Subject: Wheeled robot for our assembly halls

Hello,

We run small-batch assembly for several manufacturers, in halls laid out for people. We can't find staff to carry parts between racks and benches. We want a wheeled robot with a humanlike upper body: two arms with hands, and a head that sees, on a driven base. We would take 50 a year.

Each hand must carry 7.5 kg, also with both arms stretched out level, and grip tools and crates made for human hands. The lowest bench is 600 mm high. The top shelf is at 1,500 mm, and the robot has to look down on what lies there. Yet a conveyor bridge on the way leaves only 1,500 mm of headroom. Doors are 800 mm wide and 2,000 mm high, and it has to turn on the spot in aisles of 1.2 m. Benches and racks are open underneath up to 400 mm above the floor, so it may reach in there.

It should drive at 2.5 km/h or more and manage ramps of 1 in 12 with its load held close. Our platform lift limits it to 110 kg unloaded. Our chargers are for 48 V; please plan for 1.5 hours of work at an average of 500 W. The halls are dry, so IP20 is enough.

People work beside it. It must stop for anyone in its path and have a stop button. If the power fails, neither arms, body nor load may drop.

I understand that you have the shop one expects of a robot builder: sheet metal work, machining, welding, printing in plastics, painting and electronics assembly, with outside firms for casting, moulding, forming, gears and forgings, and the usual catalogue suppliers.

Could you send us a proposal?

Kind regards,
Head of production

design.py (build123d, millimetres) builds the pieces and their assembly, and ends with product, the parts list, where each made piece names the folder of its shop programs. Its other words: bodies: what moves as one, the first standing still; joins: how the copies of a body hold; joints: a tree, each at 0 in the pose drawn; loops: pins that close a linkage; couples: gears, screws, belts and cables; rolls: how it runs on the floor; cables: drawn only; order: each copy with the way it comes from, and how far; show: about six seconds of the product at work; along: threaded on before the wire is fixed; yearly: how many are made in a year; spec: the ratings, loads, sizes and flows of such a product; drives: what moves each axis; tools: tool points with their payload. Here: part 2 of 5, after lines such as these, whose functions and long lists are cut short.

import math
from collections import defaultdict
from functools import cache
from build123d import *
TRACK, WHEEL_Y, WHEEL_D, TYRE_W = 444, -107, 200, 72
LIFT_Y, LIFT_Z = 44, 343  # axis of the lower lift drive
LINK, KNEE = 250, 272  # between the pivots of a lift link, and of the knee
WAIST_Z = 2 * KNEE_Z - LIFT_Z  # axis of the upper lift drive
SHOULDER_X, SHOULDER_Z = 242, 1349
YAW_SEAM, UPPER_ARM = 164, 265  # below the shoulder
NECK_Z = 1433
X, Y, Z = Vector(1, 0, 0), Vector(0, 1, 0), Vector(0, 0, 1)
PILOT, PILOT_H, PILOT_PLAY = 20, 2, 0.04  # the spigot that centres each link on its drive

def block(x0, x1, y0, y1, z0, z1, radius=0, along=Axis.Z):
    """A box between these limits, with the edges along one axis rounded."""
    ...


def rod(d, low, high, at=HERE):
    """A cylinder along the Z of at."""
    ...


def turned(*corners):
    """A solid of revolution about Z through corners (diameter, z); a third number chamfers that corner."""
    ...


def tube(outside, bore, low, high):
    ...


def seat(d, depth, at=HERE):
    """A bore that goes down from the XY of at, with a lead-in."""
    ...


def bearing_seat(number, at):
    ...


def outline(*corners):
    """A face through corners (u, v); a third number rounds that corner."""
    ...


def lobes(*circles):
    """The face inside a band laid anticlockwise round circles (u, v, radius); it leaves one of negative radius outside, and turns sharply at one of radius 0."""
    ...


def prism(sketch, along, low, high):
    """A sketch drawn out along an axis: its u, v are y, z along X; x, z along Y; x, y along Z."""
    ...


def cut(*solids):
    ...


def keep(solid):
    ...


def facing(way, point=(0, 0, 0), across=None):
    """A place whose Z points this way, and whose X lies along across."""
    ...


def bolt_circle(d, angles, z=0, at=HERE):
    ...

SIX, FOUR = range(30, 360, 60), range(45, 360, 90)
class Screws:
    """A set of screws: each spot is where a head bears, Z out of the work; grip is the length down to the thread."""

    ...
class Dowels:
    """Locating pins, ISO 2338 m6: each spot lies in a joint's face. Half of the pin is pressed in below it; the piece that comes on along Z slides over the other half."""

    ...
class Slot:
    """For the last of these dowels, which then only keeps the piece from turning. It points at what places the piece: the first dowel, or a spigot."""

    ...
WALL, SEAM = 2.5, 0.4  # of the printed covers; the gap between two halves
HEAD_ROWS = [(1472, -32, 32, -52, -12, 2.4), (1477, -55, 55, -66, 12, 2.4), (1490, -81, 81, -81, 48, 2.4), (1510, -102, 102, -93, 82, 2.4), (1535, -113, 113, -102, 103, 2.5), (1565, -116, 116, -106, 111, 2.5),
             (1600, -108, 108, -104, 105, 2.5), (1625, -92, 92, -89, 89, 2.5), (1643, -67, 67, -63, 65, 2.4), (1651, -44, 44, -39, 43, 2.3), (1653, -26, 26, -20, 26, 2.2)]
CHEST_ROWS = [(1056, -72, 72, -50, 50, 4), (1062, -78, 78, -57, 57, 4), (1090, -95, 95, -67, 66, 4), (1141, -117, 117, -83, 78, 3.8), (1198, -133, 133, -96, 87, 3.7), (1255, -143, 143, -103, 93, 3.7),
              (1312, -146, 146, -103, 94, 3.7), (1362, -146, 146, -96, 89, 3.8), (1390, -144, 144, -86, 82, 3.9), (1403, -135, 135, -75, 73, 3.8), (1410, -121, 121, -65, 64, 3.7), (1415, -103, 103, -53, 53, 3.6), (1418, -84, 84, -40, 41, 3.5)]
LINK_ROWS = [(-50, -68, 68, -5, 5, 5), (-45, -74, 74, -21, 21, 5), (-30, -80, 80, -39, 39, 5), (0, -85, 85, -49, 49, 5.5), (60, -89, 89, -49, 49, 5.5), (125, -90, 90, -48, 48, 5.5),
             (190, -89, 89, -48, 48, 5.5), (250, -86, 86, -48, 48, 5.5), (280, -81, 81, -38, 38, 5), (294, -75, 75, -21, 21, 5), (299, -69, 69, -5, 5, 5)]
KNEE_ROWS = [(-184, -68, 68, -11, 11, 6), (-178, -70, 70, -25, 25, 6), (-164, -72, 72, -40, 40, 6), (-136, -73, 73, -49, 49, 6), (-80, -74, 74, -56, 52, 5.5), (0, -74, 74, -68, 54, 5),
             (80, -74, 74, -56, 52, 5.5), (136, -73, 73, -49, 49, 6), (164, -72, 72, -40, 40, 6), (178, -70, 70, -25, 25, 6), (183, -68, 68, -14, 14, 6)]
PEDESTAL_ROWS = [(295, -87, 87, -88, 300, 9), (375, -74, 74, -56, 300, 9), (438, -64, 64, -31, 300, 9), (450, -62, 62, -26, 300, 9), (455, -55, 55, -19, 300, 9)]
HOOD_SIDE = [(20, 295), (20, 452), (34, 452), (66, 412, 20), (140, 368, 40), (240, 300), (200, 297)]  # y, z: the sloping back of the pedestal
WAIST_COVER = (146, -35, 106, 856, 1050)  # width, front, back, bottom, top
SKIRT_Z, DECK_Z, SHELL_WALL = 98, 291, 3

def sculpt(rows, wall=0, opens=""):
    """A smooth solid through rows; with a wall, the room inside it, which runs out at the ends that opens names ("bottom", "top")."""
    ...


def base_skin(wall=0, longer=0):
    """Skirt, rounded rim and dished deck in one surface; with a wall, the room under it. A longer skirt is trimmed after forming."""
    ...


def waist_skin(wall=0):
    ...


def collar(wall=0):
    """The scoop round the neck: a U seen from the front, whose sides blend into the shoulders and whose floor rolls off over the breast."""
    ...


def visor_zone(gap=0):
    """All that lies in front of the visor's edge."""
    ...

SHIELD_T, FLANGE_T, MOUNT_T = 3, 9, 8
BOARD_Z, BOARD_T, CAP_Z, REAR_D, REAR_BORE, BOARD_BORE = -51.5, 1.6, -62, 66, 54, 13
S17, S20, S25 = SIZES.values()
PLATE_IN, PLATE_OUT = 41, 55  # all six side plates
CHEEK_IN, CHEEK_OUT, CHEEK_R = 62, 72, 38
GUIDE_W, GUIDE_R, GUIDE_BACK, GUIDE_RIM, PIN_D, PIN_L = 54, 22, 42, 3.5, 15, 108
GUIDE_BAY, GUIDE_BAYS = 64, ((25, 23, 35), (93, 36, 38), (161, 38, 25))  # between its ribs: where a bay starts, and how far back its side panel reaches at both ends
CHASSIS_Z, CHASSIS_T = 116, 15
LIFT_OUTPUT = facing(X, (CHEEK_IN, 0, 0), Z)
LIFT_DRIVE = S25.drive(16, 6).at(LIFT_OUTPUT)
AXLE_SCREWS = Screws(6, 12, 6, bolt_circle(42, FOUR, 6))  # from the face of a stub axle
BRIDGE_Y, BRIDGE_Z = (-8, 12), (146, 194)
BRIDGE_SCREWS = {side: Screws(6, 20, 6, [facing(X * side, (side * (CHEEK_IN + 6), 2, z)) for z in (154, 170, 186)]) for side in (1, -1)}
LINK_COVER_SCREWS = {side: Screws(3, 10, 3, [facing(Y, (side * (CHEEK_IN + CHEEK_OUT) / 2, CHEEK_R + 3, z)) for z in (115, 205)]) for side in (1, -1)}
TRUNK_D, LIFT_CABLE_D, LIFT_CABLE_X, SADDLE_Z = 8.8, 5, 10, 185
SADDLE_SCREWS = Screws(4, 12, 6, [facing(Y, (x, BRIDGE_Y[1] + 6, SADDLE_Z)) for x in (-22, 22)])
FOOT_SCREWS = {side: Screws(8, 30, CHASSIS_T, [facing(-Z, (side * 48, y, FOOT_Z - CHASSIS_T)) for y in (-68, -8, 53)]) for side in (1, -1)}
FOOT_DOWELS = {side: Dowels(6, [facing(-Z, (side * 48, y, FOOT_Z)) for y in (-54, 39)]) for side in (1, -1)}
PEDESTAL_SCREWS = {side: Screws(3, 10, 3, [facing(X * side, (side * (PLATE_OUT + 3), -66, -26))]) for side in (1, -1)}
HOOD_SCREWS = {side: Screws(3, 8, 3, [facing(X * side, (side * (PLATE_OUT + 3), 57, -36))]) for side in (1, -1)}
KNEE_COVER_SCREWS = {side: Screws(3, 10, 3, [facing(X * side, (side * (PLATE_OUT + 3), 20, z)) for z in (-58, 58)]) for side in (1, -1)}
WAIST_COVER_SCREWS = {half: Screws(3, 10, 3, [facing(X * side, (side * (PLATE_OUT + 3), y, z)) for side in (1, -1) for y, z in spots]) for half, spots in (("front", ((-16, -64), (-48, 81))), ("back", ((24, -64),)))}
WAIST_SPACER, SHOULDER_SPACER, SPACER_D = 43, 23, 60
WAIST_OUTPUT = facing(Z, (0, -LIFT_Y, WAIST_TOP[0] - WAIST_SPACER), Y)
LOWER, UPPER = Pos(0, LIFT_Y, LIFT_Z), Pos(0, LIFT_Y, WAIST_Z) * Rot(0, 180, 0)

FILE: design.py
def make_stub_axle():
    """z = 0 is the face that the link's cheek is screwed to."""
    with BuildPart() as axle:  # k5 for 6005
        add(turned((15, PILOT_H, 0.8), (PILOT - PILOT_PLAY, PILOT_H, 0.5), (PILOT - PILOT_PLAY, 0), (54, 0, 0.5), (54, -6, 0.5), (31, -6), (31, -7), (25.01, -7), (25.01, -20, 0.8), (15, -20, 0.8)))
        AXLE_SCREWS.tapped(6)
    return axle.part


def make_link_cheek(side):
    """The cheek at +X takes the drive's output, the other a stub axle; both take one at the knee."""
    with BuildPart() as cheek:
        faces = sorted((side * CHEEK_IN, side * CHEEK_OUT))
        add(prism(lobes((0, 0, CHEEK_R), (0, LINK, CHEEK_R)), X, *faces))
        for z in (0, LINK):
            place = facing(X * side, (side * CHEEK_IN, 0, z), Z)
            cut(rod(PILOT, 0, 10, place), seat(PILOT, 1, place * Rot(180, 0, 0)))
            (LIFT_DRIVE if (side, z) == (1, 0) else AXLE_SCREWS.at(place)).clearance(4)
        if side > 0:
            S25.output_dowel().at(LIFT_OUTPUT).slipped(CHEEK_OUT - CHEEK_IN)
        cut(block(side * (CHEEK_IN + 3), side * 80, -25, 25, 42, 140, 12, Axis.X))
        BRIDGE_SCREWS[side].clearance(4)
        LINK_COVER_SCREWS[side].tapped()
    return cheek.part


def make_link_bridge():
    with BuildPart() as bridge:
        add(block(-CHEEK_IN, CHEEK_IN, *BRIDGE_Y, *BRIDGE_Z))
        cut(block(-40, 40, *BRIDGE_Y, BRIDGE_Z[0] + 6, BRIDGE_Z[0] + 25, 7, Axis.Y))
        for screws in (*BRIDGE_SCREWS.values(), SADDLE_SCREWS):
            screws.tapped()
    return bridge.part


def make_cable_saddle():
    """Holds the trunk and the upper lift's cable to a link's bridge, between their two loops."""
    with BuildPart() as saddle:
        face, ends = BRIDGE_Y[1], (SADDLE_Z - 7, SADDLE_Z + 7)
        right = [(28, face), (28, face + 6, 2), (17, face + 6, 1), (15, face + 13, 4)]
        add(prism(outline(*right, *[(-c[0], *c[1:]) for c in right[::-1]]), Z, *ends))
        for x, d in ((0, TRUNK_D), (LIFT_CABLE_X, LIFT_CABLE_D), (-LIFT_CABLE_X, LIFT_CABLE_D)):
            cut(prism(lobes((x, 0, d / 2), (x, face + d / 2, d / 2)), Z, *ends))
        SADDLE_SCREWS.clearance()
    return saddle.part


def make_guide_link():
    """The black link: a channel, open to the back and with ribbed sides, between two eyes with two 6002 bearings each."""
    with BuildPart() as link:
        back = GUIDE_BACK - 40
        add(prism(lobes((0, 0, GUIDE_R), (back, 106, 40), (back, LINK - 90, 40), (0, LINK, GUIDE_R)), X, -GUIDE_W / 2, GUIDE_W / 2))
        for z in (0, LINK):
            cut(rod(27, -30, 30, facing(X, (0, 0, z))), *[bearing_seat(6002, facing(X * side, (side * GUIDE_W / 2, 0, z))) for side in (1, -1)])
        cut(block(GUIDE_RIM - GUIDE_W / 2, GUIDE_W / 2 - GUIDE_RIM, -40, 1 - GUIDE_R, -30, LINK + 30))  # its sides stand proud of the front, as two rims
        for z, low, high in GUIDE_BAYS:
            panel = outline((4 - GUIDE_R, z, 4), (low, z, 4), (high, z + GUIDE_BAY, 4), (4 - GUIDE_R, z + GUIDE_BAY, 4))
            cut(block(6 - GUIDE_W / 2, GUIDE_W / 2 - 6, 5 - GUIDE_R, 60, z, z + GUIDE_BAY, 9, Axis.Y), *[prism(panel, X, *sorted((side * (GUIDE_W / 2 - 3), side * GUIDE_W))) for side in (1, -1)])
    return link.part


def make_guide_sleeve():
    """Keeps the inner rings apart; its collar centres it until the pin is in."""
    with BuildPart() as sleeve:
        end = GUIDE_W / 2 - 9
        add(turned((PIN_D + 0.2, -end, 0.4), (20, -end), (20, -4), (26.4, -4, 0.5), (26.4, 4, 0.5), (20, 4), (20, end), (PIN_D + 0.2, end, 0.4)))
    return sleeve.part


def make_guide_pin():
    with BuildPart() as pin:
        add(turned((0, -PIN_L / 2), (PIN_D - 0.02, -PIN_L / 2, 1), (PIN_D - 0.02, PIN_L / 2, 1), (0, PIN_L / 2)))
    return pin.part


def make_guide_spacer():
    """Its spigot is bonded into the side plate, so that it stays there while the link is hung."""
    with BuildPart() as spacer:
        face, spigot = PLATE_IN - GUIDE_W / 2, PILOT - PILOT_PLAY
        add(turned((PIN_D + 0.2, 0.05, 0.3), (20, 0.05, 0.4), (20, 1.5), (30, 1.5, 0.5), (30, face, 0.5), (spigot, face), (spigot, face + PILOT_H, 0.4), (PIN_D + 0.2, face + PILOT_H, 0.5)))
    return spacer.part


def cheek_sweep(low, high, x=60):
    """What a link's cheeks sweep on both sides, as it leans from low to high about the origin."""
    tips = [(400 * math.sin(math.radians(a)), 400 * math.cos(math.radians(a)), 52) for a in (high, low)]
    return [prism(lobes((0, 0, 52), *tips), X, *sorted((side * x, side * 120))) for side in (1, -1)]


@cache
def link_cover():
    def notches(wall):
        inner = CHEEK_IN + 0.3
        return [block(-inner, inner, -70, 70, -90, 121 + wall, 8, Axis.Y), block(-inner, inner, -70, 70, 206 - wall, 340, 8, Axis.Y), rod(103 + 2 * wall, -inner, inner, facing(X, (0, 0, LINK))),
                block(-29 - wall, 29 + wall, -70, wall - 12, 100, 220), block(-inner, inner, -70, wall - 20, 188 - wall, 230, 8, Axis.Y), prism(outline((-2 - wall, 110), (60 - wall, 200), (80, 110)), X, -inner, inner)]

    with BuildPart() as room:
        add(sculpt(LINK_ROWS, WALL))
        cut(*[notch & block(-58, 58, -99, 99, 0, 300) for notch in notches(WALL)], *LINK_COVER_SCREWS[1].bosses(), *LINK_COVER_SCREWS[-1].bosses())
    with BuildPart() as cover:
        add(sculpt(LINK_ROWS))
        cut(room.part)
        cut(*notches(0), prism(lobes((0, 0, CHEEK_R + 0.5), (0, LINK, CHEEK_R + 0.5)), X, -60, 60))
        for screws in LINK_COVER_SCREWS.values():
            screws.clearance(60)
    return cover.part


def half(whole, way):
    """The part of a cover that lies this way of its seam."""
    with BuildPart() as part:
        add(whole)
        keep(block(-500, 500, -500, 500, 0.02, 500).moved(facing(way)))
    return part.part


def make_link_cover(side):
    return half(link_cover(), X * side)


@cache
def knee_cover():
    def steps(wall):
        return [block(side * (60.5 - wall), side * 99, -99, 99, way * (81 - wall), way * 200) for side in (1, -1) for way in (1, -1)]

    with BuildPart() as room:
        add(sculpt(KNEE_ROWS, WALL))
        cut(*steps(WALL), *KNEE_COVER_SCREWS[1].bosses(), *KNEE_COVER_SCREWS[-1].bosses())
    with BuildPart() as cover:
        add(sculpt(KNEE_ROWS))
        cut(room.part)
        cut(*steps(0), block(-29, 29, -99, -9, -200, 200))
        for way in (1, -1):
            cut(rod(57, -70, 70, facing(X, (0, 0, way * KNEE / 2))), block(-40, 40, -99, -9, way * 98, way * 220, 9, Axis.Y))
        for screws in KNEE_COVER_SCREWS.values():
            screws.clearance(30)
    return cover.part


def make_knee_cover(side):
    return half(knee_cover(), X * side)


WAIST_SEAM_Y = 48


@cache
def waist_cover():
    """Drawn in place on the robot."""
    screws = [s.at(UPPER) for s in WAIST_COVER_SCREWS.values()]
    bottom = WAIST_COVER[3]
    with BuildPart() as cover:
        add(waist_skin())
        cut(waist_skin(WALL).cut(*[boss for s in screws for boss in s.bosses()]))
        cut(*[side.moved(UPPER) for side in cheek_sweep(10, 95, 56)], block(-80, 80, 30, 120, bottom - 1, WAIST_Z - 36), block(-51, 51, -60, 30, bottom - 9, bottom + 13, 4, Axis.Y))
        cut(rod(SPACER_D + 2, 1000, 1100), block(-48, 48, 90, 120, bottom, WAIST_Z + 12, 10, Axis.Y))  # the cables swing in this slot
        for s in screws:
            s.clearance(20)
    return cover.part


def make_waist_cover(part):
    gap = SEAM / 2 * (1 if part == "front" else -1)
    with BuildPart() as cover:
        add(waist_cover())
        back = [block(-99, 99, WAIST_SEAM_Y - gap, 150, 800, 1100), block(-33 - gap, 33 + gap, -gap, 60, 1040, 1100)]
        cut(*back) if part == "front" else keep(back[0].fuse(back[1]))
    return cover.part


PEDESTAL_SEAM_Y = 20


def make_pedestal_cover():
    """The front of the pedestal, drawn in place on the robot."""
    screws = [s.at(LOWER) for s in PEDESTAL_SCREWS.values()]
    with BuildPart() as cover:
        add(sculpt(PEDESTAL_ROWS))
        cut(sculpt(PEDESTAL_ROWS, WALL, "bottom").cut(*[boss for s in screws for boss in s.bosses()]))
        cut(block(-99, 99, PEDESTAL_SEAM_Y, 400, 200, 500), *[side.moved(LOWER) for side in cheek_sweep(10, 82, 56)], block(-29, 29, -24, 40, 425, 500))
        for s in screws:
            s.clearance(40)
    return cover.part


def make_pedestal_hood():
    """The sloping back of the pedestal, between the cheeks of the lower link."""
    screws = [s.at(LOWER) for s in HOOD_SCREWS.values()]
    with BuildPart() as hood:
        add(prism(outline(*HOOD_SIDE), X, -61, 61))
        room = prism(outline((10, 280), (10, 449), (33, 449), (65, 409.6, 20), (139, 365.6, 38), (235, 300.4), (235, 280)), X, WALL - 61, 61 - WALL)
        cut(room.cut(*[boss for s in screws for boss in s.bosses()]), block(-99, 99, 0, PEDESTAL_SEAM_Y + SEAM, 200, 500))
        cut(prism(lobes((LIFT_Y, 280, 44), (LIFT_Y, LIFT_Z, 44)), X, -70, 70), block(-29, 29, 0, 112, 380, 500))
        for s in screws:
            s.clearance(10)
    return hood.part


# ---------------------------------------------------------------- base, drawn in place on the robot
# Nothing stands ahead of the wheels' axis, so the weight lies behind it: the chassis ends at the axle blocks, and the battery lies at the door, with the fuses beside it.
DECK = CHASSIS_Z + CHASSIS_T
AXLE_D, AXLE_BLOCK = 20, (132, 172)
AXLE_TOP, AXLE_EAR = CHASSIS_Z - WHEEL_D / 2, -6  # about the axle's centre
AXLE_BLOCK_SCREWS = Screws(8, 35, AXLE_TOP - AXLE_EAR, [facing(-Z, (x, y, AXLE_EAR)) for x in (141, 163) for y in (-26, 26)])
AXLE_SET_SCREWS = Screws(8, 10, 0, [facing(-Z, (x, 0, 1 - AXLE_D / 2 - 10)) for x in (141, 163)], "Set screw")
WHEELS = {side: Pos(0, WHEEL_Y, WHEEL_D / 2) * Rot(0, 0, 90 - 90 * side) for side in (1, -1)}
CASTOR_X, CASTOR_Y, CASTOR_TRAIL, CASTOR_D = 200, 268, 30, 70
CASTOR_TOP = CHASSIS_Z - 12  # a load cell lies between each castor and the chassis
CASTOR_SCREWS = Screws(6, 12, 3, [facing(-Z, (x, y, CASTOR_TOP - 3)) for x in (-32, 32) for y in (-24, 24)])
LOAD_CELL_SCREWS = Screws(5, 16, 7, [facing(-Z, (x, y, CHASSIS_Z - 7)) for x in (-49, 49) for y in (-24, 24)])
# The ballast hangs under the chassis's tail, between the load cells: half its width, its front and back, and its thickness.
BALLAST_X, BALLAST_Y, BALLAST_T = 140, (214, 310), 20
BALLAST_SCREWS = Screws(6, 20, 12, [facing(-Z, (x, y, CHASSIS_Z - 12)) for x in (-110, 110) for y in (228, 284)])
CHASSIS_NOSE, CHASSIS_TAIL = -150, 312
FOOT_SLOTS = {side: Slot(dowels.at(LOWER)) for side, dowels in FOOT_DOWELS.items()}
# The floor scanner hangs head down in a notch of the chassis's nose, and looks out under the skirt, between the wheels: 77 degrees each way.
SCANNER, SCANNER_NOTCH, SCAN_Z = (60, 86, 20), (56, -130), SKIRT_Z - 5  # its width, its height, and its head beyond the scan plane; the notch's half width and its floor
SCANNER_AT = Pos(0, SCANNER_NOTCH[1] - 3 - SCANNER[0] / 2, SCAN_Z)
SCANNER_SCREWS = Screws(5, 12, 3, [facing(-Y, (x, SCANNER[0] / 2, CHASSIS_Z + CHASSIS_T / 2 - SCAN_Z)) for x in (-40, 40)])
# The battery's toe slides under a stop, and its heel is screwed to the chassis's edge from behind.
BATTERY, BATTERY_TOE = (230, 180, 140), (120, 8, 6)
BATTERY_AT = Pos(-47, CHASSIS_TAIL - BATTERY[1] / 2, DECK)
BATTERY_SCREWS = Screws(6, 12, 3, [facing(Y, (x, BATTERY[1] / 2 + 3, -CHASSIS_T / 2)) for x in (-30, 30)])
BATTERY_STOP_SCREWS = Screws(6, 20, 10, [Pos(x, -BATTERY[1] / 2 - 11, 10) for x in (-72, 72)])
POWER_BOARD_AT, POWER_BOARD = Pos(121, 240, DECK + 12) * Rot(0, 0, 90), (130, 90)
POWER_PLUGS = {name: (18 * k - 54, -26) for k, name in enumerate(("battery", "converter 24 V", "converter 12 V", "trunk", "wheels", "lower lift", "upper lift"))}
POWER_PLUGS |= {name: (18 * k - 45, 14) for k, name in enumerate(("first contactor", "second contactor", "precharge contactor"))} | {"controller CAN": (22, -40), "stop line": (45, 2)}
POWER_BOARD_HOLES = [Pos(x * (POWER_BOARD[0] / 2 - 5), y * (POWER_BOARD[1] / 2 - 5), 0) for x in (1, -1) for y in (1, -1)]
POWER_BOARD_SCREWS = Screws(3, 20, 12 + BOARD_T, [hole * Pos(0, 0, BOARD_T) for hole in POWER_BOARD_HOLES])
DOOR_W, DOOR_TOP, DOOR_GAP, PANEL_HOLE = 336, 277, 1, 22.4
DOOR_SCREWS = Screws(4, 16, 8, [facing(Y, (x, CHASSIS_TAIL + 8, CHASSIS_Z + CHASSIS_T / 2)) for x in (-140, 140)])
PANEL_AT, PANEL = facing(Y, (216, 298, 212)), (60, 104)  # the floor of the switch panel's recess, and the panel's size
MAIN_SWITCH_AT, CHARGE_SOCKET_AT = PANEL_AT * Pos(0, -22, 0), PANEL_AT * Pos(0, 24, 0)
CHASSIS_GROMMETS, GROMMET_HOLE = [Pos(22, WHEEL_Y, DECK), Pos(270, 262, DECK), Pos(-270, 262, DECK)], 22  # for the cables of wheels and load cells
RAIL_SCREWS = {side: Screws(3.9, 25, CHASSIS_T, [facing(-Z, (side * 294, y, CHASSIS_Z)) for y in (20, 90, 160)]) for side in (1, -1)}
WINDOW_W, WINDOW_H, WINDOW_R, WINDOW_Z = 42, 31, 9, 286
WINDOWS = [Pos(side * x, y, WINDOW_Z) * Rot(0, 0, side * azimuth) * Rot(81, 0, 0) * Pos(0, 0, -sunk) for side in (1, -1) for x, y, azimuth, sunk in ((157, -258.5, 21, 1), (299, -166, 68, 3))]
SENSOR_SCREWS = Screws(2.2, 9.5, 4, [facing(-Z, (x, 0, -16)) for x in (-14, 14)])
# Bought boxes on the chassis: length, width, height and place. Each has a flange at both ends.
LENGTHWISE = Rot(0, 0, 90)
BOXES = {"Controller": (150, 105, 52, Pos(-222, 160, DECK) * LENGTHWISE), "Wheel driver": (140, 97, 31, Pos(155, 55, DECK)), "Converter 24 V": (100, 58, 34, Pos(-215, 38, DECK)), "Converter 12 V": (100, 58, 34, Pos(-115, 45, DECK) * LENGTHWISE),
         "Terminal block": (56, 44, 30, Pos(0, -62, DECK)), "Safety relay": (90, 45, 100, Pos(128, 138, DECK)), "Brake resistor": (110, 40, 20, Pos(262, 68, DECK) * LENGTHWISE),
         "Contactor": (40, 40, 58, *[Pos(x, y, DECK) * LENGTHWISE for x, y in ((207, 210), (207, 145), (255, 180))])}


def box_screws(length, screw=10, washer=0):
    return Screws(4, screw, 4 + washer, [Pos(side * (length / 2 + 5), 0, 4 + washer) for side in (1, -1)])


def make_box(length, width, height):
    with BuildPart() as box:
        add(block(-length / 2, length / 2, -width / 2, width / 2, 0, height, 3))
        add(block(-length / 2 - 10, length / 2 + 10, -width / 2, width / 2, 0, 4, 3))
        box_screws(length).clearance()
        if width > 50:  # cooling ribs
            cut(*[block(-length, length, y - 2, y + 2, height - 5, height) for y in range(8 - width // 2, width // 2 - 4, 8)])
    return box.part


def make_chassis():
    with BuildPart() as chassis:
        wheel_arch, door = WHEEL_Y + WHEEL_D / 2 + 4, DOOR_W / 2 + 4
        right = [(*SCANNER_NOTCH, 5), (SCANNER_NOTCH[0], CHASSIS_NOSE, 6), (174, CHASSIS_NOSE, 6), (174, wheel_arch, 15), (305, wheel_arch, 6), (304, 180, 100), (285, 310, 40), (door + 12, 322, 5), (door, CHASSIS_TAIL, 5)]
        add(prism(outline(*right, *[(-x, y, r) for x, y, r in right[::-1]]), Z, CHASSIS_Z, DECK))
        for side, wheel in WHEELS.items():
            cut(block(side * 66, side * 122, -126, -28, 0, 200, 15))
            AXLE_BLOCK_SCREWS.at(wheel).tapped(CHASSIS_T)
            FOOT_SCREWS[side].at(LOWER).clearance()
            FOOT_DOWELS[side].first().at(LOWER).slipped(CHASSIS_T)
            FOOT_SLOTS[side].cut()
            RAIL_SCREWS[side].clearance()
            LOAD_CELL_SCREWS.at(Pos(side * CASTOR_X, CASTOR_Y, 0)).tapped(CHASSIS_T)
        for screws in (POWER_BOARD_SCREWS.at(POWER_BOARD_AT), BATTERY_STOP_SCREWS.at(BATTERY_AT), *[box_screws(box[0]).at(at) for box in BOXES.values() for at in box[3:]]):
            screws.tapped(CHASSIS_T)
        BATTERY_SCREWS.at(BATTERY_AT).tapped()
        DOOR_SCREWS.tapped()
        BALLAST_SCREWS.tapped(CHASSIS_T)
        SCANNER_SCREWS.at(SCANNER_AT).tapped()
        cut(*[rod(GROMMET_HOLE, -CHASSIS_T, 0, at) for at in CHASSIS_GROMMETS])
    return chassis.part


def make_chassis_grommet():
    with BuildPart() as grommet:
        add(turned((16, -CHASSIS_T - 1, 1), (GROMMET_HOLE, -CHASSIS_T - 1, 0.8), (GROMMET_HOLE, 0), (28, 0), (28, 2, 0.5), (16, 2, 1)))
    return grommet.part


def make_axle_block():
    with BuildPart() as holder:
        right = [(14, -20, 5), (14, AXLE_EAR, 5.1), (36, AXLE_EAR, 2), (36, AXLE_TOP)]
        add(prism(outline(*right, *[(-c[0], *c[1:]) for c in right[::-1]]), X, *AXLE_BLOCK))
        cut(rod(AXLE_D, 100, 200, facing(X)), seat(AXLE_D, 1, facing(X, (AXLE_BLOCK[1], 0, 0))), *[rod(8, -19, 2, spot) for spot in AXLE_SET_SCREWS.spots])
        AXLE_BLOCK_SCREWS.clearance()
    return holder.part


def make_hub_axle():
    """Axle and stator of a hub motor."""
    with BuildPart() as axle:
        add(turned((0, 128), (AXLE_D - 0.03, 128, 1), (AXLE_D - 0.03, AXLE_BLOCK[1]), (26, AXLE_BLOCK[1]), (26, 200), (128, 200), (128, 244), (26, 244), (26, 256), (0, 256)).moved(facing(X)))
        cut(block(120, 170, -20, 20, -20, 1 - AXLE_D / 2))
    return axle.part


def make_hub_wheel():
    with BuildPart() as wheel:
        middle, r = TRACK / 2, WHEEL_D / 2
        with BuildSketch():
            add(outline((middle - 46, 13.05), (middle - 46, 40), (middle - 43, 62), (middle - 35, 69), (middle - TYRE_W / 2, r - 7, 14), (middle - 6, r, 60), (middle + 6, r, 60), (middle + TYRE_W / 2, r - 7, 14), (middle + 35, 69),
                        (middle + 43, 62), (middle + 46, 40), (middle + 46, 0), (256.1, 0), (256.1, 13.05), (246, 13.05), (246, 65), (198, 65), (198, 13.05)))
        revolve(axis=Axis.X)
        for way in (1, -1):
            cut(*[rod(7, 41, 50, spot) for spot in bolt_circle(106, SIX, 0, facing(X * way, (middle, 0, 0)))])
    return wheel.part


def make_load_cell():
    """Its ends are screwed to the chassis; its middle, which carries the castor, stands clear."""
    with BuildPart() as cell:
        add(block(-55, 55, -33, 33, CASTOR_TOP, CHASSIS_Z, 5))
        cut(block(-43, 43, -40, 40, CHASSIS_Z - 1, CHASSIS_Z))
        LOAD_CELL_SCREWS.clearance(5)
        CASTOR_SCREWS.tapped(11)
    return cell.part


def make_ballast():
    with BuildPart() as ballast:
        add(block(-BALLAST_X, BALLAST_X, *BALLAST_Y, CHASSIS_Z - BALLAST_T, CHASSIS_Z, 6))
        BALLAST_SCREWS.clearance(8)
    return ballast.part


def make_castor_plate():
    with BuildPart() as plate:
        add(block(-42, 42, -33, 33, CASTOR_TOP - 3, CASTOR_TOP, 6))
        add(turned((0, -22), (26, -22), (26, -19), (14, -19), (14, -9.9), (46, -9.9), (46, -3), (0, -3)).moved(Pos(0, 0, CASTOR_TOP)))
        CASTOR_SCREWS.clearance()
    return plate.part


def make_castor_fork():
    with BuildPart() as fork:
        add(prism(lobes((-18, CASTOR_TOP - 14, 4), (CASTOR_TRAIL, CASTOR_D / 2, 11), (24, CASTOR_TOP - 14, 4)), X, -21, 21))
        cut(block(-18, 18, -60, 90, 0, CASTOR_TOP - 18.9), rod(14.1, CASTOR_D, CASTOR_TOP))
        add(rod(10, -23, 23, facing(X, (0, CASTOR_TRAIL, CASTOR_D / 2))))
    return fork.part


def make_castor_wheel():
    with BuildPart() as wheel:
        add(tube(CASTOR_D, 10.1, -14, 14))
        fillet(wheel.edges().filter_by(GeomType.CIRCLE).group_by(SortBy.RADIUS)[-1], 7)
        add(tube(20, 10.1, -17.9, 17.9))
    return wheel.part


def make_floor_scanner():
    """z = 0 is its scan plane."""
    with BuildPart() as scanner:
        width, height, head = SCANNER
        add(turned((0, -head), (38, -head, 3), (50, 12), (0, 12)))
        add(block(-width / 2, width / 2, -width / 2, width / 2, 12, height - head, 8))
        add(block(-47, 47, width / 2, width / 2 + 3, CHASSIS_Z - SCAN_Z, height - head - 8, 4, Axis.Y))
        SCANNER_SCREWS.clearance()
    return scanner.part


def make_battery():
    with BuildPart() as battery:
        length, width, height = BATTERY
        add(block(-length / 2, length / 2, -width / 2, width / 2, 0, height, 6))
        add(block(0, length / 2 + 10, 45, 82, 105, 132))  # its sockets, beside the door
        add(block(-BATTERY_TOE[0] / 2, BATTERY_TOE[0] / 2, -width / 2 - BATTERY_TOE[1], 0, 0, BATTERY_TOE[2], 5))
        add(block(-45, 45, width / 2, width / 2 + 3, -CHASSIS_T, 30))
        BATTERY_SCREWS.clearance()
    return battery.part


def make_battery_stop():
    with BuildPart() as stop:
        front, (toe, reach, high) = -BATTERY[1] / 2, BATTERY_TOE
        add(block(-82, 82, front - 21, front - 1, 0, 10, 4))
        mouth = [(toe / 2 + 0.3, front - reach - 1, 4), (toe / 2 + 0.3, front - 4), (toe / 2 + 4, front + 1)]
        cut(prism(outline(*mouth, *[(-c[0], *c[1:]) for c in mouth[::-1]]), Z, 0, high + 0.2))
        BATTERY_STOP_SCREWS.clearance()
    return stop.part


def window(grow, low, high):
    return block(-WINDOW_W / 2 - grow, WINDOW_W / 2 + grow, -WINDOW_H / 2 - grow, WINDOW_H / 2 + grow, low, high, WINDOW_R + grow)


# A slot runs from the column's opening to the door, so the shell comes off a finished robot: door, battery, the lower link's covers, pedestal cover and deck cover come off first,
# then the shell lifts over the electrics and draws forward. Two ledges along the slot stiffen its edges and carry the deck cover; the link's cheeks pass between them.
DECK_OPENING, DECK_SLOT, DECK_CORNER, SHELL_LIFT = (-58, 58, -54, 128), (-87, 87, -30, 360), 8.5, 190
LEDGE_X, LEDGE_Y, LEDGE_Z = (76, 99), (-26, 308), (274, 280)
DECK_SCREWS = Screws(2.9, 9.5, 4, [Pos(side * (LEDGE_X[0] + 5.5), y, LEDGE_Z[1] + 4) for side in (1, -1) for y in (-16, 298)])


def deck_slot(gap=0):
    x0, x1, y0, y1 = DECK_SLOT
    return block(x0 + gap, x1 - gap, y0 + gap, y1, DOOR_TOP - 3 * (not gap), 350, DECK_CORNER - gap)


def door_opening(gap=0):
    return block(gap - DOOR_W / 2, DOOR_W / 2 - gap, 300, 360, SKIRT_Z - 30, DOOR_TOP - gap, WINDOW_R - gap, Axis.Y)


def panel_opening(gap=0, low=-SHELL_WALL):
    return block(gap - PANEL[0] / 2, PANEL[0] / 2 - gap, gap - PANEL[1] / 2, PANEL[1] / 2 - gap, low, 50, WINDOW_R - gap).moved(PANEL_AT)

def make_base_shell():
    with BuildPart() as shell:
        add(base_skin())
        cut(base_skin(SHELL_WALL))
        cut(block(*DECK_OPENING, 250, 350, DECK_CORNER), deck_slot(), door_opening(), panel_opening(), *[window(0, -12, 14).moved(place) for place in WINDOWS])
    return shell.part


def make_deck_ledge(side):
    """Bonded under the deck."""
    with BuildPart() as ledge:
        add(block(side * LEDGE_X[0], side * LEDGE_X[1], *LEDGE_Y, LEDGE_Z[0], 330))
        keep(base_skin(SHELL_WALL + 0.22))
        cut(block(-DECK_SLOT[1], DECK_SLOT[1], -99, 400, LEDGE_Z[1], 350), block(side * (DECK_SLOT[1] + 3), side * 120, -99, 400, 250, DECK_Z - 7))
        DECK_SCREWS.tapped(LEDGE_Z[1] - LEDGE_Z[0])
    return ledge.part


def make_deck_cover():
    """Flush with the shell. It slides in from behind on two runners, and forks round the pedestal."""
    runners = [block(side * (LEDGE_X[0] + 4), side * (LEDGE_X[0] + 7), *LEDGE_Y, LEDGE_Z[1], 350) for side in (1, -1)]
    ribs = [block(-LEDGE_X[0] - 5, LEDGE_X[0] + 5, y, y + 3, LEDGE_Z[1] + 2, 350) for y in (150, 240)]
    with BuildPart() as room:
        add(block(-99, 99, -99, 400, 250, 350))
        keep(base_skin(SHELL_WALL))
        cut(*runners, *ribs, *DECK_SCREWS.bosses())
    with BuildPart() as cover:
        add(deck_slot(SEAM))
        keep(base_skin())
        cut(room.part, block(*DECK_OPENING, 250, 350, DECK_CORNER))
        DECK_SCREWS.clearance(30)
    return cover.part


def make_battery_door():
    """Flush with the shell. Its tongue goes up behind the deck cover's wall, and two screws hold it to the chassis's edge from behind."""
    ribs = [prism(outline((CHASSIS_TAIL + 6, CHASSIS_Z), (345, CHASSIS_Z), (345, DOOR_TOP - 12), (CHASSIS_TAIL + 2, DOOR_TOP - 12)), X, x - 2, x + 2) for x in (-140, -104, 104, 140)]
    with BuildPart() as room:
        add(door_opening(-3))
        keep(base_skin(SHELL_WALL))
        cut(*DOOR_SCREWS.bosses(), *ribs)
    with BuildPart() as door:
        add(door_opening(DOOR_GAP))
        keep(base_skin())
        cut(room.part)
        add(prism(outline((319, 264), (324.5, 264), (324, 274), (321.2, 274), (320.2, 282), (318, 282)), X, -25, 25))
        cut(*[block(side * 6, side * 96, 310, 360, z - 2, z + 2, 1.9, Axis.Y) for side in (1, -1) for z in range(211, 248, 9)])  # vents
        DOOR_SCREWS.clearance(30)
    return door.part


def make_switch_panel():
    """Bonded into the shell beside the door; it keeps isolator and charge socket in a recess."""
    with BuildPart() as panel:
        add(panel_opening(0.15))
        keep(base_skin())
        cut(panel_opening(SHELL_WALL, 0), *[rod(PANEL_HOLE, -5, 1, at) for at in (MAIN_SWITCH_AT, CHARGE_SOCKET_AT)])
    return panel.part


def make_shell_rail(side):
    """Bonded inside the skirt, and screwed to the chassis."""
    with BuildPart() as rail:
        add(block(side * 286, side * 330, 5, 175, DECK, DECK + 30))
        keep(base_skin(SHELL_WALL + 0.12))
        cut(*[block(side * 280, side * 306, y, y + 50, DECK + 4, DECK + 40) for y in (30, 100)])
        RAIL_SCREWS[side].tapped()
    return rail.part


def make_sensor_bezel():
    with BuildPart() as bezel:
        add(window(-0.15, -12, 0))
        cut(Solid.make_loft([window(grow, z - 1, z).faces().sort_by(Axis.Z)[-1].outer_wire() for grow, z in ((-4.5, -5), (-1.6, 0))], True), block(-9, 9, -6, 6, -13, 0, 3))
        SENSOR_SCREWS.tapped(6)
    return bezel.part


def make_sensor_window():
    """Black to the eye, and clear to the sensor's infrared."""
    with BuildPart() as pane:
        add(window(-4.8, -5, -4))
    return pane.part


def make_range_sensor():
    with BuildPart() as sensor:
        add(block(-17.5, 17.5, -9.5, 9.5, -16, -12, 2))
        add(block(-10, 10, -9.5, 9.5, -24, -16))
        add(block(-8.7, 8.7, -5.7, 5.7, -12, -5.3, 3))
        SENSOR_SCREWS.clearance()
    return sensor.part


def make_power_board():
    with BuildPart() as board:
        add(block(-POWER_BOARD[0] / 2, POWER_BOARD[0] / 2, -POWER_BOARD[1] / 2, POWER_BOARD[1] / 2, 0, BOARD_T))
        with Locations(*POWER_BOARD_HOLES):
            Hole(1.6)
    return board.part


def make_board_spacer():
    with BuildPart() as spacer:
        add(tube(7, 3.2, -12, 0))
    return spacer.part


def make_panel_part(head, high, body):
    """A switch or socket for a 22 mm panel hole."""
    with BuildPart() as part:
        add(turned((0, -body), (22, -body), (22, 0), (29, 0), (29, 4), (20, 4), (20, high - 7), (head, high - 7), (head, high, 2), (0, high)))
    return part.part


def make_main_switch():
    """A battery isolator: its body lies behind the panel, its nut and key in front."""
    with BuildPart() as switch:
        add(turned((0, -35), (44, -35, 2), (44, -SHELL_WALL), (22, -SHELL_WALL), (22, 5), (0, 5)))
        add(block(-10, 10, -2.5, 2.5, 5, 11, 1))
    return switch.part


def make_panel_nut():
    with BuildPart() as nut:
        with BuildSketch():
            RegularPolygon(13.5, 6, major_radius=False)
            Circle(11, mode=Mode.SUBTRACT)
        extrude(amount=-4)
    return nut.part


# ---------------------------------------------------------------- chest, neck and head, drawn in place on the robot
YAW_OUTPUT = UPPER * WAIST_OUTPUT
YAW_MODULE = YAW_OUTPUT * Pos(0, 0, -S20.face) * Rot(0, 0, 120)
FLOOR_Z = YAW_MODULE.position.Z - S20.ring - MOUNT_T
FRAME_Y, FRAME_T, PITCH_FACE = 48, 4, 134
PITCH_MODULE = facing(X, (PITCH_FACE - S20.face, 0, SHOULDER_Z), -Z)
SHOULDER_PLATE_X = PITCH_FACE - S20.face + S20.ring
NECK_PLATE_Z, HORN_Z, SERVO = 1381, 1397, 42
FRAME_SCREWS = {way: Screws(4, 12, FRAME_T, [facing(Y * way, (side * x, way * (FRAME_Y + FRAME_T), z)) for side in (1, -1)
                                             for x, z in ((26, FLOOR_Z + 4), (52, FLOOR_Z + 4), (SHOULDER_PLATE_X + 4, 1310), (SHOULDER_PLATE_X + 4, 1379), (24, NECK_PLATE_Z + 4))]) for way in (1, -1)}
FLOOR_DOWELS = Dowels(4, [facing(-Y, (side * 39, -FRAME_Y, FLOOR_Z + 4)) for side in (1, -1)])
SHOULDER_DOWELS = {way: Dowels(4, [facing(Y * way, (SHOULDER_PLATE_X + 4, way * FRAME_Y, z)) for z in (1321, 1368)]) for way in (1, -1)}  # the left plate has them in front, the right one, turned round, too
FRAME_DOWELS = FLOOR_DOWELS, SHOULDER_DOWELS[-1], SHOULDER_DOWELS[1].at(Rot(0, 0, 180))  # the front plate has a hole and a slot for each pair
FRAME_SLOTS = [Slot(dowels, FRAME_T) for dowels in FRAME_DOWELS]
CHEST_FRONT_SCREWS = Screws(2.9, 13, FRAME_T, [facing(Y, (side * x, -FRAME_Y, z)) for side in (1, -1) for x, z in ((66, 1150), (104, 1275))])
CHEST_BACK_SCREWS = Screws(4, 10, 6, [facing(Y, (side * x, FRAME_Y + FRAME_T + 6, z)) for side in (1, -1) for x, z in ((58, 1122), (104, 1345))])
COMPUTER_Z, FAN_Z = 1243, 1243
COMPUTER_SCREWS = Screws(3, 10, FRAME_T, [facing(Y, (x, FRAME_Y + FRAME_T, COMPUTER_Z + z)) for x in (-47, 47) for z in (-47, 47)])
FAN_SCREWS = Screws(4, 16, 12, [facing(Y, (x, FRAME_Y + FRAME_T + 12, FAN_Z + z)) for x, z in ((-25, -25), (25, 25))])
JUNCTION_AT, JUNCTION = facing(Y, (0, -FRAME_Y, 1250)), (100, 60, 22)
IMU_AT, IMU = facing(Y, (0, -FRAME_Y, 1203)), (24, 22, 9)
AUDIO_AT, AUDIO = facing(-Y, (0, -FRAME_Y - FRAME_T, 1250)), (62, 40, 13)
# The lidar looks out of the back, over floor, tables and people; the floor scanner, the four sensors in the base and the stereo camera see the front.
LIDAR_AT, LIDAR_W = facing(-Y, (0, FRAME_Y + FRAME_T, 1152)), 64
LIDAR_SCREWS = Screws(3, 10, 5, [facing(-Z, (x, y, -5)) for x in (-38, 38) for y in (-24, 24)])
STOP_AT = facing(Y, (0, 91.5, 1335))
MIC_PITCH, MIC_Z, MIC_BOARD, MIC_HOLE_D = 35, 1307, (256, 16), 2.6
MIC_AT = facing(Y, (0, -74, MIC_Z))
MIC_HOLES = [Pos(x * MIC_PITCH, 0, 0) for x in (-3, -1, 1, 3)]
MIC_PORTS = [Pos((k - 3.5) * MIC_PITCH, 0, 0) for k in range(8)]
MIC_SCREWS = Screws(2.2, 6.5, BOARD_T, [MIC_AT * hole * Pos(0, 0, BOARD_T) for hole in MIC_HOLES])
BUSH_HOLE, NECK_BUSHES = 7.5, [Pos(x, y, NECK_PLATE_Z + 8) for x, y in ((32, 31), (-32, 31), (-32, -31))]  # the leads of camera, antennas and tilt servo slide in them
BUSH_SLOT, PLUG_PORT = 4, (9, 14)  # a lead with its plugs on is laid in from the plate's edge, and its split bush is sprung over it; a moulded USB-C plug of 12 x 6.5 passes the port in the jaw
PAN_SERVO, TILT_SERVO = facing(Z, (0, 0, NECK_PLATE_Z)), facing(X, (30, 0, NECK_Z))
SERVO_L, HORN_D = 66, 32
HEAD_PLATE_Z, BRACKET_X, BRACKET_T = 1494, 38, 2.5
HORN_SCREWS = {side: Screws(3, 8, BRACKET_T, bolt_circle(24, FOUR, 0, facing(X * side, (side * (BRACKET_X + BRACKET_T), 0, NECK_Z)))) for side in (1, -1)}
BRACKET_SCREWS = {side: Screws(3, 10, BRACKET_T, [facing(X * side, (side * (BRACKET_X + BRACKET_T), y, HEAD_PLATE_Z + 4)) for y in (-9, 9)]) for side in (1, -1)}
NECK_BASE_SCREWS = Screws(3, 10, 5, bolt_circle(24, FOUR, HORN_Z + 5))
JAW_SCREWS = Screws(2.9, 16, 8, [Pos(x, y, HEAD_PLATE_Z + 8) for x in (-26, 26) for y in (-24, 20)])
EYE_X, EYE_Z, CAMERA = 58, 1553, (175, 43, 30)
CAMERA_Y = -73
CAMERA_SCREWS = Screws(3, 50, EYE_Z - CAMERA[2] / 2 - HEAD_PLATE_Z, [facing(-Z, (x, -44, HEAD_PLATE_Z)) for x in (-15, 15)])
CROWN_Z = 1576
CROWN_SCREWS = Screws(2.9, 9.5, 3, [Pos(side * x, y, CROWN_Z + 3) for side in (1, -1) for x, y in ((109, -16), (45, 102))])
BROW_SCREWS = Screws(2.9, 9.5, 3.5, [Pos(side * 44, -93, 1603) for side in (1, -1)])
ANTENNAS = [facing(X * side, (side * 113, 1, 1543), Z.rotate(Axis.X, -20)) for side in (1, -1)]
VISOR_SCREWS = Screws(2.2, 6.5, 1.6, [facing(Vector(side * nx, ny, nz).normalized(), (side * x, y, z)) for side in (1, -1) for x, y, z, nx, ny, nz in ((90.5, -55, 1513, 0.74, -0.46, -0.5), (33.5, -58.5, 1477.5, 0.16, -0.35, -0.92))])


def servo_screws(grip, length=10):
    return Screws(3, length, grip, bolt_circle(48, FOUR, grip))


def make_chest_floor():
    with BuildPart() as floor:
        add(block(-62, 62, -FRAME_Y, FRAME_Y, FLOOR_Z, FLOOR_Z + MOUNT_T))
        cut(rod(S20.spigot, 0, 40, YAW_MODULE), seat(S20.spigot, 1, Pos(0, 0, FLOOR_Z + MOUNT_T)))
        S20.mount().at(YAW_MODULE).clearance()
        S20.ring_dowel().at(YAW_MODULE).slipped(MOUNT_T)
        FLOOR_DOWELS.pressed()
        for screws in FRAME_SCREWS.values():
            screws.tapped()
    return floor.part


def make_shoulder_plate():
    with BuildPart() as plate:
        add(prism(lobes((-FRAME_Y, 1298, 0), (FRAME_Y, 1298, 0), (FRAME_Y, 1385, 0), (0, SHOULDER_Z + 17, 29), (-FRAME_Y, 1385, 0)), X, SHOULDER_PLATE_X, SHOULDER_PLATE_X + MOUNT_T))
        cut(rod(S20.spigot, 0, 40, PITCH_MODULE), seat(S20.spigot, 1, facing(-X, (SHOULDER_PLATE_X, 0, SHOULDER_Z))))
        S20.mount().at(PITCH_MODULE).clearance()
        S20.ring_dowel().at(PITCH_MODULE).slipped(MOUNT_T)
        for dowels in SHOULDER_DOWELS.values():
            dowels.pressed()
        for screws in FRAME_SCREWS.values():
            screws.tapped()
    return plate.part


def make_neck_plate():
    with BuildPart() as plate:
        add(block(-38, 38, -FRAME_Y, FRAME_Y, NECK_PLATE_Z, NECK_PLATE_Z + 8))
        cut(rod(HORN_D + 3, 0, 8, PAN_SERVO))
        for at in NECK_BUSHES:
            cut(rod(BUSH_HOLE, -8, 0, at), block(0, math.copysign(10, at.position.X), -BUSH_SLOT / 2, BUSH_SLOT / 2, -8, 0).moved(at))
        servo_screws(4).at(PAN_SERVO).clearance(4)
        for screws in FRAME_SCREWS.values():
            screws.tapped()
    return plate.part


def make_chest_frame(way):
    """The front (-1) or back (1) plate."""
    with BuildPart() as frame:
        right = [(62, FLOOR_Z - 2, 3), (129, 1290, 40), (129, 1385, 3), (60, 1385), (40, NECK_PLATE_Z + 9)]
        faces = sorted((way * FRAME_Y, way * (FRAME_Y + FRAME_T)))
        add(prism(outline(*right, *[(-c[0], *c[1:]) for c in right[::-1]]), Y, *faces))
        low = outline((-42, 1110, 8), (42, 1110, 8), (52, 1182, 8), (-52, 1182, 8)) if way < 0 else outline((-28, 1126, 8), (28, 1126, 8), (28, 1178, 8), (-28, 1178, 8))
        windows = [low, outline((-90, 1304, 10), (90, 1304, 10), (90, 1370, 10), (-90, 1370, 10))]
        windows += [outline((side * 68, 1175, 4), (side * 96, 1256, 6), (side * 68, 1284, 6)) for side in (1, -1)]
        cut(*[prism(w, Y, *faces) for w in windows])
        FRAME_SCREWS[way].clearance()
        if way > 0:
            COMPUTER_SCREWS.clearance()
            FAN_SCREWS.tapped(FRAME_T)
            CHEST_BACK_SCREWS.tapped(FRAME_T)
            LIDAR_SCREWS.at(LIDAR_AT).tapped(FRAME_T)
            cut(rod(56, 0, 60, facing(Y, (0, 0, FAN_Z))), *[rod(12, 0, 120, spot) for spot in CHEST_FRONT_SCREWS.spots])  # air, and ways for the driver
        else:
            CHEST_FRONT_SCREWS.clearance()
            for at, box in ((JUNCTION_AT, JUNCTION), (IMU_AT, IMU), (AUDIO_AT, AUDIO)):
                box_screws(box[0], 8).at(at).tapped(FRAME_T)
            for dowels, slot in zip(FRAME_DOWELS, FRAME_SLOTS):
                dowels.first().slipped(FRAME_T)
                slot.cut()
    return frame.part


def lidar_body(play=0):
    half = LIDAR_W / 2 + play
    return block(-half, half, -half, half, -36, 0, 8 + play)


def make_lidar():
    with BuildPart() as lidar:
        add([block(-43, 43, -32, 32, -5, 0, 4), lidar_body()])
        with Locations((0, 0, -36)):
            Sphere(24)
        LIDAR_SCREWS.clearance()
    return lidar.part


def make_computer():
    with BuildPart() as computer:
        add(block(-55, 55, FRAME_Y - 42, FRAME_Y, COMPUTER_Z - 55, COMPUTER_Z + 55, 5, Axis.Y))
        cut(*[block(x - 2, x + 2, FRAME_Y - 16, FRAME_Y, COMPUTER_Z - 60, COMPUTER_Z + 60) for x in range(-35, 36, 7)], block(-37, 37, FRAME_Y - 1, FRAME_Y, COMPUTER_Z - 60, COMPUTER_Z + 60))
        COMPUTER_SCREWS.tapped()
    return computer.part


def make_fan():
    with BuildPart() as fan:
        place = facing(Y, (0, FRAME_Y + FRAME_T, FAN_Z))
        add(block(-30, 30, -30, 30, 0, 15, 4).moved(place))
        cut(tube(57, 26, 0, 15).moved(place))
        add([block(12, 29, -1, 1, 1, 14).moved(place * Rot(0, 0, a) * Pos(0, 0, 7.5) * Rot(35, 0, 0) * Pos(0, 0, -7.5)) for a in range(0, 360, 60)])
        FAN_SCREWS.clearance(3)
    return fan.part


def make_microphone_board():
    with BuildPart() as board:
        add(block(-MIC_BOARD[0] / 2, MIC_BOARD[0] / 2, -MIC_BOARD[1] / 2, MIC_BOARD[1] / 2, 0, BOARD_T))
        with Locations(*MIC_HOLES):
            Hole(MIC_HOLE_D / 2)
    return board.part


def make_chest_shell(way):
    with BuildPart() as room:
        add(sculpt(CHEST_ROWS, WALL, "bottom"))
        cut(collar(WALL + 0.5))
        if way > 0:
            cut(*CHEST_BACK_SCREWS.bosses(), rod(46, -7, 20, STOP_AT))
        else:
            cut(*[rod(10, -70, -FRAME_T, spot) for spot in CHEST_FRONT_SCREWS.spots], *[rod(7, -40, 0, MIC_AT * spot) for spot in MIC_HOLES + MIC_PORTS])
    with BuildPart() as shell:
        add(sculpt(CHEST_ROWS))
        cut(collar())
        cut(room.part)
        keep(block(-200, 200, way * SEAM / 2, way * 200, 1000, 1500))
        cut(rod(SPACER_D + 2, -160, 160, facing(X, (0, 0, SHOULDER_Z))).cut(block(-125, 125, -50, 50, 1300, 1400)), rod(96, 1385, 1430))
        cut(rod(480, -120, 120, facing(Y, (0, 0, 1067 - 240))))  # the arch over the waist
        if way > 0:
            CHEST_BACK_SCREWS.clearance(60)
            cut(rod(42, -3, 20, STOP_AT), rod(PANEL_HOLE, -10, 0, STOP_AT), lidar_body(1).moved(LIDAR_AT))
            cut(*[block(-36, 36, 70, 120, z - 2, z + 2, 1.9, Axis.Y) for z in range(FAN_Z - 32, FAN_Z + 33, 8)])  # vents
        else:
            CHEST_FRONT_SCREWS.tapped()
            MIC_SCREWS.tapped()
            cut(*[rod(4, -40, 1, MIC_AT * port) for port in MIC_PORTS])
    return shell.part


def make_servo_case():
    """A 42 mm geared servo; z = 0 is its front face."""
    with BuildPart() as case:
        add([block(-SERVO / 2, SERVO / 2, -SERVO / 2, SERVO / 2, *ends, 3) for ends in ((-12, 0), (-SERVO_L, 14 - SERVO_L))])
        add(rod(SERVO - 2, -SERVO_L, 0))
        add([rod(SERVO - 0.4, z, z + 2) for z in range(-44, -19, 4)])
        cut(rod(10.1, -SERVO_L, 0), rod(HORN_D + 0.2, -SERVO_L, 6 - SERVO_L))
        servo_screws(0, 7).tapped()
    return case.part


def make_servo_horn(high):
    """Horn, shaft and idler disc."""
    with BuildPart() as horn:
        add(turned((0, high), (HORN_D, high, 0.5), (HORN_D, 0.1), (10, 0.1), (10, 5.9 - SERVO_L), (HORN_D, 5.9 - SERVO_L), (HORN_D, -SERVO_L - 2), (0, -SERVO_L - 2)))
        for screws in horn_threads(high):
            screws.tapped()
    return horn.part


def horn_threads(high):
    return [Screws(3, 5.5, 0, bolt_circle(24, FOUR, 0, place)) for place in (Pos(0, 0, high), facing(-Z, (0, 0, -SERVO_L - 2)))]


def make_neck_base():
    with BuildPart() as base:
        add(prism(outline((-22, -18, 8), (22, -21), (33.5, -21), (33.5, 21), (22, 21), (-22, 18, 8)), Z, HORN_Z, NECK_Z - SERVO / 2))
        add(block(30, 33.5, -21, 21, HORN_Z, NECK_Z + 21))
        cut(rod(HORN_D + 2, 0, 4, TILT_SERVO))
        NECK_BASE_SCREWS.clearance(12)
        servo_screws(3.5).at(TILT_SERVO).clearance()
    return base.part


def make_head_bracket():
    with BuildPart() as bracket:
        faces = BRACKET_X, BRACKET_X + BRACKET_T
        add(prism(lobes((0, NECK_Z, 17), (11, HEAD_PLATE_Z + 5, 3), (-11, HEAD_PLATE_Z + 5, 3)), X, *faces))
        cut(rod(12, 0, 20, TILT_SERVO), *[block(*faces, y - 2.5, y + 2.5, NECK_Z + 20, HEAD_PLATE_Z - 6, 2.4, Axis.X) for y in (-5.5, 5.5)])
        HORN_SCREWS[1].clearance()
        BRACKET_SCREWS[1].clearance()
    return bracket.part


def make_head_plate():
    with BuildPart() as plate:
        add(block(-BRACKET_X, BRACKET_X, -56, 30, HEAD_PLATE_Z, HEAD_PLATE_Z + 8, 8))
        cut(block(-16, 16, -28, 20, 1400, 1600, 8))
        JAW_SCREWS.clearance()
        CAMERA_SCREWS.clearance()
        for screws in BRACKET_SCREWS.values():
            screws.tapped()
    return plate.part


def make_camera_mount():
    with BuildPart() as mount:
        add(block(-22, 22, -52, -36, HEAD_PLATE_Z + 8, EYE_Z - CAMERA[2] / 2, 4))
        cut(block(-8, 8, -60, -30, HEAD_PLATE_Z + 13, EYE_Z - CAMERA[2] / 2 - 5, 4, Axis.Y))
        CAMERA_SCREWS.clearance()
    return mount.part


def make_camera():
    with BuildPart() as camera:
        width, depth, height = CAMERA
        add(block(-width / 2, width / 2, CAMERA_Y, CAMERA_Y + depth, EYE_Z - height / 2, EYE_Z + height / 2, 8, Axis.Y))
        cut(*[turned((0, 0), (22, 0), (16, -3), (12, -3), (8, -1.6), (0, -1)).moved(facing(-Y, (side * 60, CAMERA_Y, EYE_Z))) for side in (1, -1)])
        CAMERA_SCREWS.tapped()
    return camera.part


def antenna_seat(radius, low, high):
    return prism(lobes((-2, 0, radius), (14, 0, radius)), Z, low, high)


@cache
def head_shell():
    eyes = [facing(-Y, (side * EYE_X, CAMERA_Y - 1.5, EYE_Z)) for side in (1, -1)]
    with BuildPart() as room:
        add(sculpt(HEAD_ROWS, WALL))
        cut(*CROWN_SCREWS.bosses(-14), *BROW_SCREWS.bosses(-14), *[rod(9, -60, -8, spot) for spot in JAW_SCREWS.spots], *[rod(62, 0, 50, eye) for eye in eyes], *[antenna_seat(11.5, -4, 20).moved(at) for at in ANTENNAS])
    with BuildPart() as shell:
        add(sculpt(HEAD_ROWS))
        cut(room.part)
        for eye in eyes:
            cut(turned((0, 2), (41, 2), (41, 5), (57, 16), (57, 50), (0, 50)).moved(eye), (rod(40, -1, 3) & block(-30, 30, -13.5, 13.5, -1, 3)).moved(eye))
        for screws in (CROWN_SCREWS, BROW_SCREWS):
            screws.clearance(60)
            screws.tapped()
    return shell.part


def make_visor():
    with BuildPart() as visor:
        add(head_shell())
        keep(visor_zone(-SEAM / 2))
        add([rod(8, -VISOR_SCREWS.grip, -0.4, spot) for spot in VISOR_SCREWS.spots])
        VISOR_SCREWS.clearance(6)
    return visor.part


def make_head_crown():
    with BuildPart() as crown:
        add(head_shell())
        keep(block(-200, 200, -200, 200, CROWN_Z + SEAM / 2, 1700))
        cut(visor_zone(SEAM / 2))
        for spot in BROW_SCREWS.spots:  # each recess runs out upward in a flute
            cut(turned((0, 0), (6, 0), (3, 22), (0, 22)).moved(spot * Pos(0, -4.5, 4) * Rot(-31, 0, 0)))
    return crown.part


def make_head_jaw():
    with BuildPart() as jaw:
        add(head_shell())
        keep(block(-200, 200, -200, 200, 1400, CROWN_Z - SEAM / 2))
        cut(visor_zone(SEAM / 2))
        for spot in VISOR_SCREWS.spots:  # laps under the visor, on ribs
            rib = rod(6, 0, 18, facing(Y, (spot * Pos(0, 0, -5)).position))
            add([rod(8, -8.5, -VISOR_SCREWS.grip, spot), rib, rod(9, -9, 16, Pos(0, 17, 0) * spot) & sculpt(HEAD_ROWS, 1)])
        VISOR_SCREWS.tapped()
        JAW_SCREWS.tapped()
        cut(*[block(side * (BRACKET_X - 1), side * (BRACKET_X + BRACKET_T + 2), -18, 26, 1460, HEAD_PLATE_Z + 9) for side in (1, -1)])
        cut(*[block(side * (BRACKET_X - 1), side * (BRACKET_X - 1 + PLUG_PORT[0]), 14, 14 + PLUG_PORT[1], 1460, HEAD_PLATE_Z + 9, 2) for side in (1, -1)])
        cut(*[part.moved(at) for at in ANTENNAS for part in (rod(6.4, -6, 0), antenna_seat(9, 0, 10))])
    return jaw.part


def make_antenna():
    """Z is its bulkhead's axis, X runs up the blade."""
    with BuildPart() as antenna:
        add(antenna_seat(8, 0, 3))
        add([rod(6, -11, 0), rod(9.5, 0, 17)])
        add(turned((0, -7), (11.5, -7, 1), (11.5, 34), (16, 37), (16, 122), (13, 126), (0, 126)).moved(facing(X, (0, 0, 17))))
    return antenna.part


def make_antenna_nut():
    with BuildPart() as nut:  # ISO 4035 M6
        with BuildSketch():
            RegularPolygon(5, 6, major_radius=False)
            Circle(3, mode=Mode.SUBTRACT)
        extrude(amount=3.2)
    return nut.part


# ---------------------------------------------------------------- arms
# Every link hangs down Z with +X outward, and the right arm is the left one turned round.
# The shoulder pieces are drawn about the shoulder's centre, elbow link and fork about the elbow's, the rest about the wrist's.
YOKE_BASE, YOKE_IN, YOKE_OUT, YOKE_H, YOKE_R = (-85, -74), 52, 59, 29, 38
PITCH_OUTPUT = facing(X, (PITCH_FACE - SHOULDER_X, 0, 0), Z)
PITCH_DRIVE = S20.drive(35, SHOULDER_SPACER + 5).at(PITCH_OUTPUT)
ROLL_OUTPUT = facing(Y, (0, YOKE_IN, 0), X)
ROLL_DRIVE = S20.drive(12, 4).at(ROLL_OUTPUT)
ROLL_MODULE = facing(Y, (0, YOKE_IN - S20.face, 0), -Z)
ROLL_MOUNT = S20.mount(5).at(ROLL_MODULE)
YOKE_IDLER_SCREWS = Screws(5, 12, 3, [facing(-Y, (sum(YOKE_BASE) / 2, -YOKE_IN - 3, z)) for z in (-19, 0, 19)])
YOKE_COVER_SCREWS = {way: Screws(3, 8, 3, [facing(Y * way, (29, way * (YOKE_OUT + 3), z)) for z in (-16, 16)]) for way in (1, -1)}
YOKE_RIM_SCREWS = {way: Screws(3, 8, 3, [facing(Z * up, (sum(YOKE_BASE) / 2, way * 26, up * (YOKE_H + 3))) for up in (1, -1)]) for way in (1, -1)}
TWIST_MODULE = facing(-Z, (0, 0, S17.face - YAW_SEAM), -Y)
TWIST_MOUNT = S17.rear_mount().at(TWIST_MODULE)
ARM_FOOT_Z = S17.face - YAW_SEAM + SHIELD_T + FLANGE_T
ARM_FLAT = 50
ARM_SEAM_SCREWS = Screws(2.9, 13, 5, [facing(-X, (-5, way * y, z)) for way in (1, -1) for y, z in ((46, -155), (22, 53))])
SLEEVE_X, SLEEVE_Y, SLEEVE_TOP = 41, (-36, 38), -38.6  # the upper arm link closes round the yaw motor
ARM_COVER_SCREWS = Screws(3, 10, 3, [facing(-X, (-SLEEVE_X - 3, 3, z)) for z in (-66, -98)])
ELBOW_TOP, ELBOW_NECK = UPPER_ARM - YAW_SEAM, 24
TWIST_OUTPUT = facing(-Z, (0, 0, ELBOW_TOP), X)
TWIST_DRIVE = S17.drive(20, 13).at(TWIST_OUTPUT)
ELBOW_FACE, FORK_OUT, FORK_R, FORK_BASE = 48, 55, 29, (-59, -49)
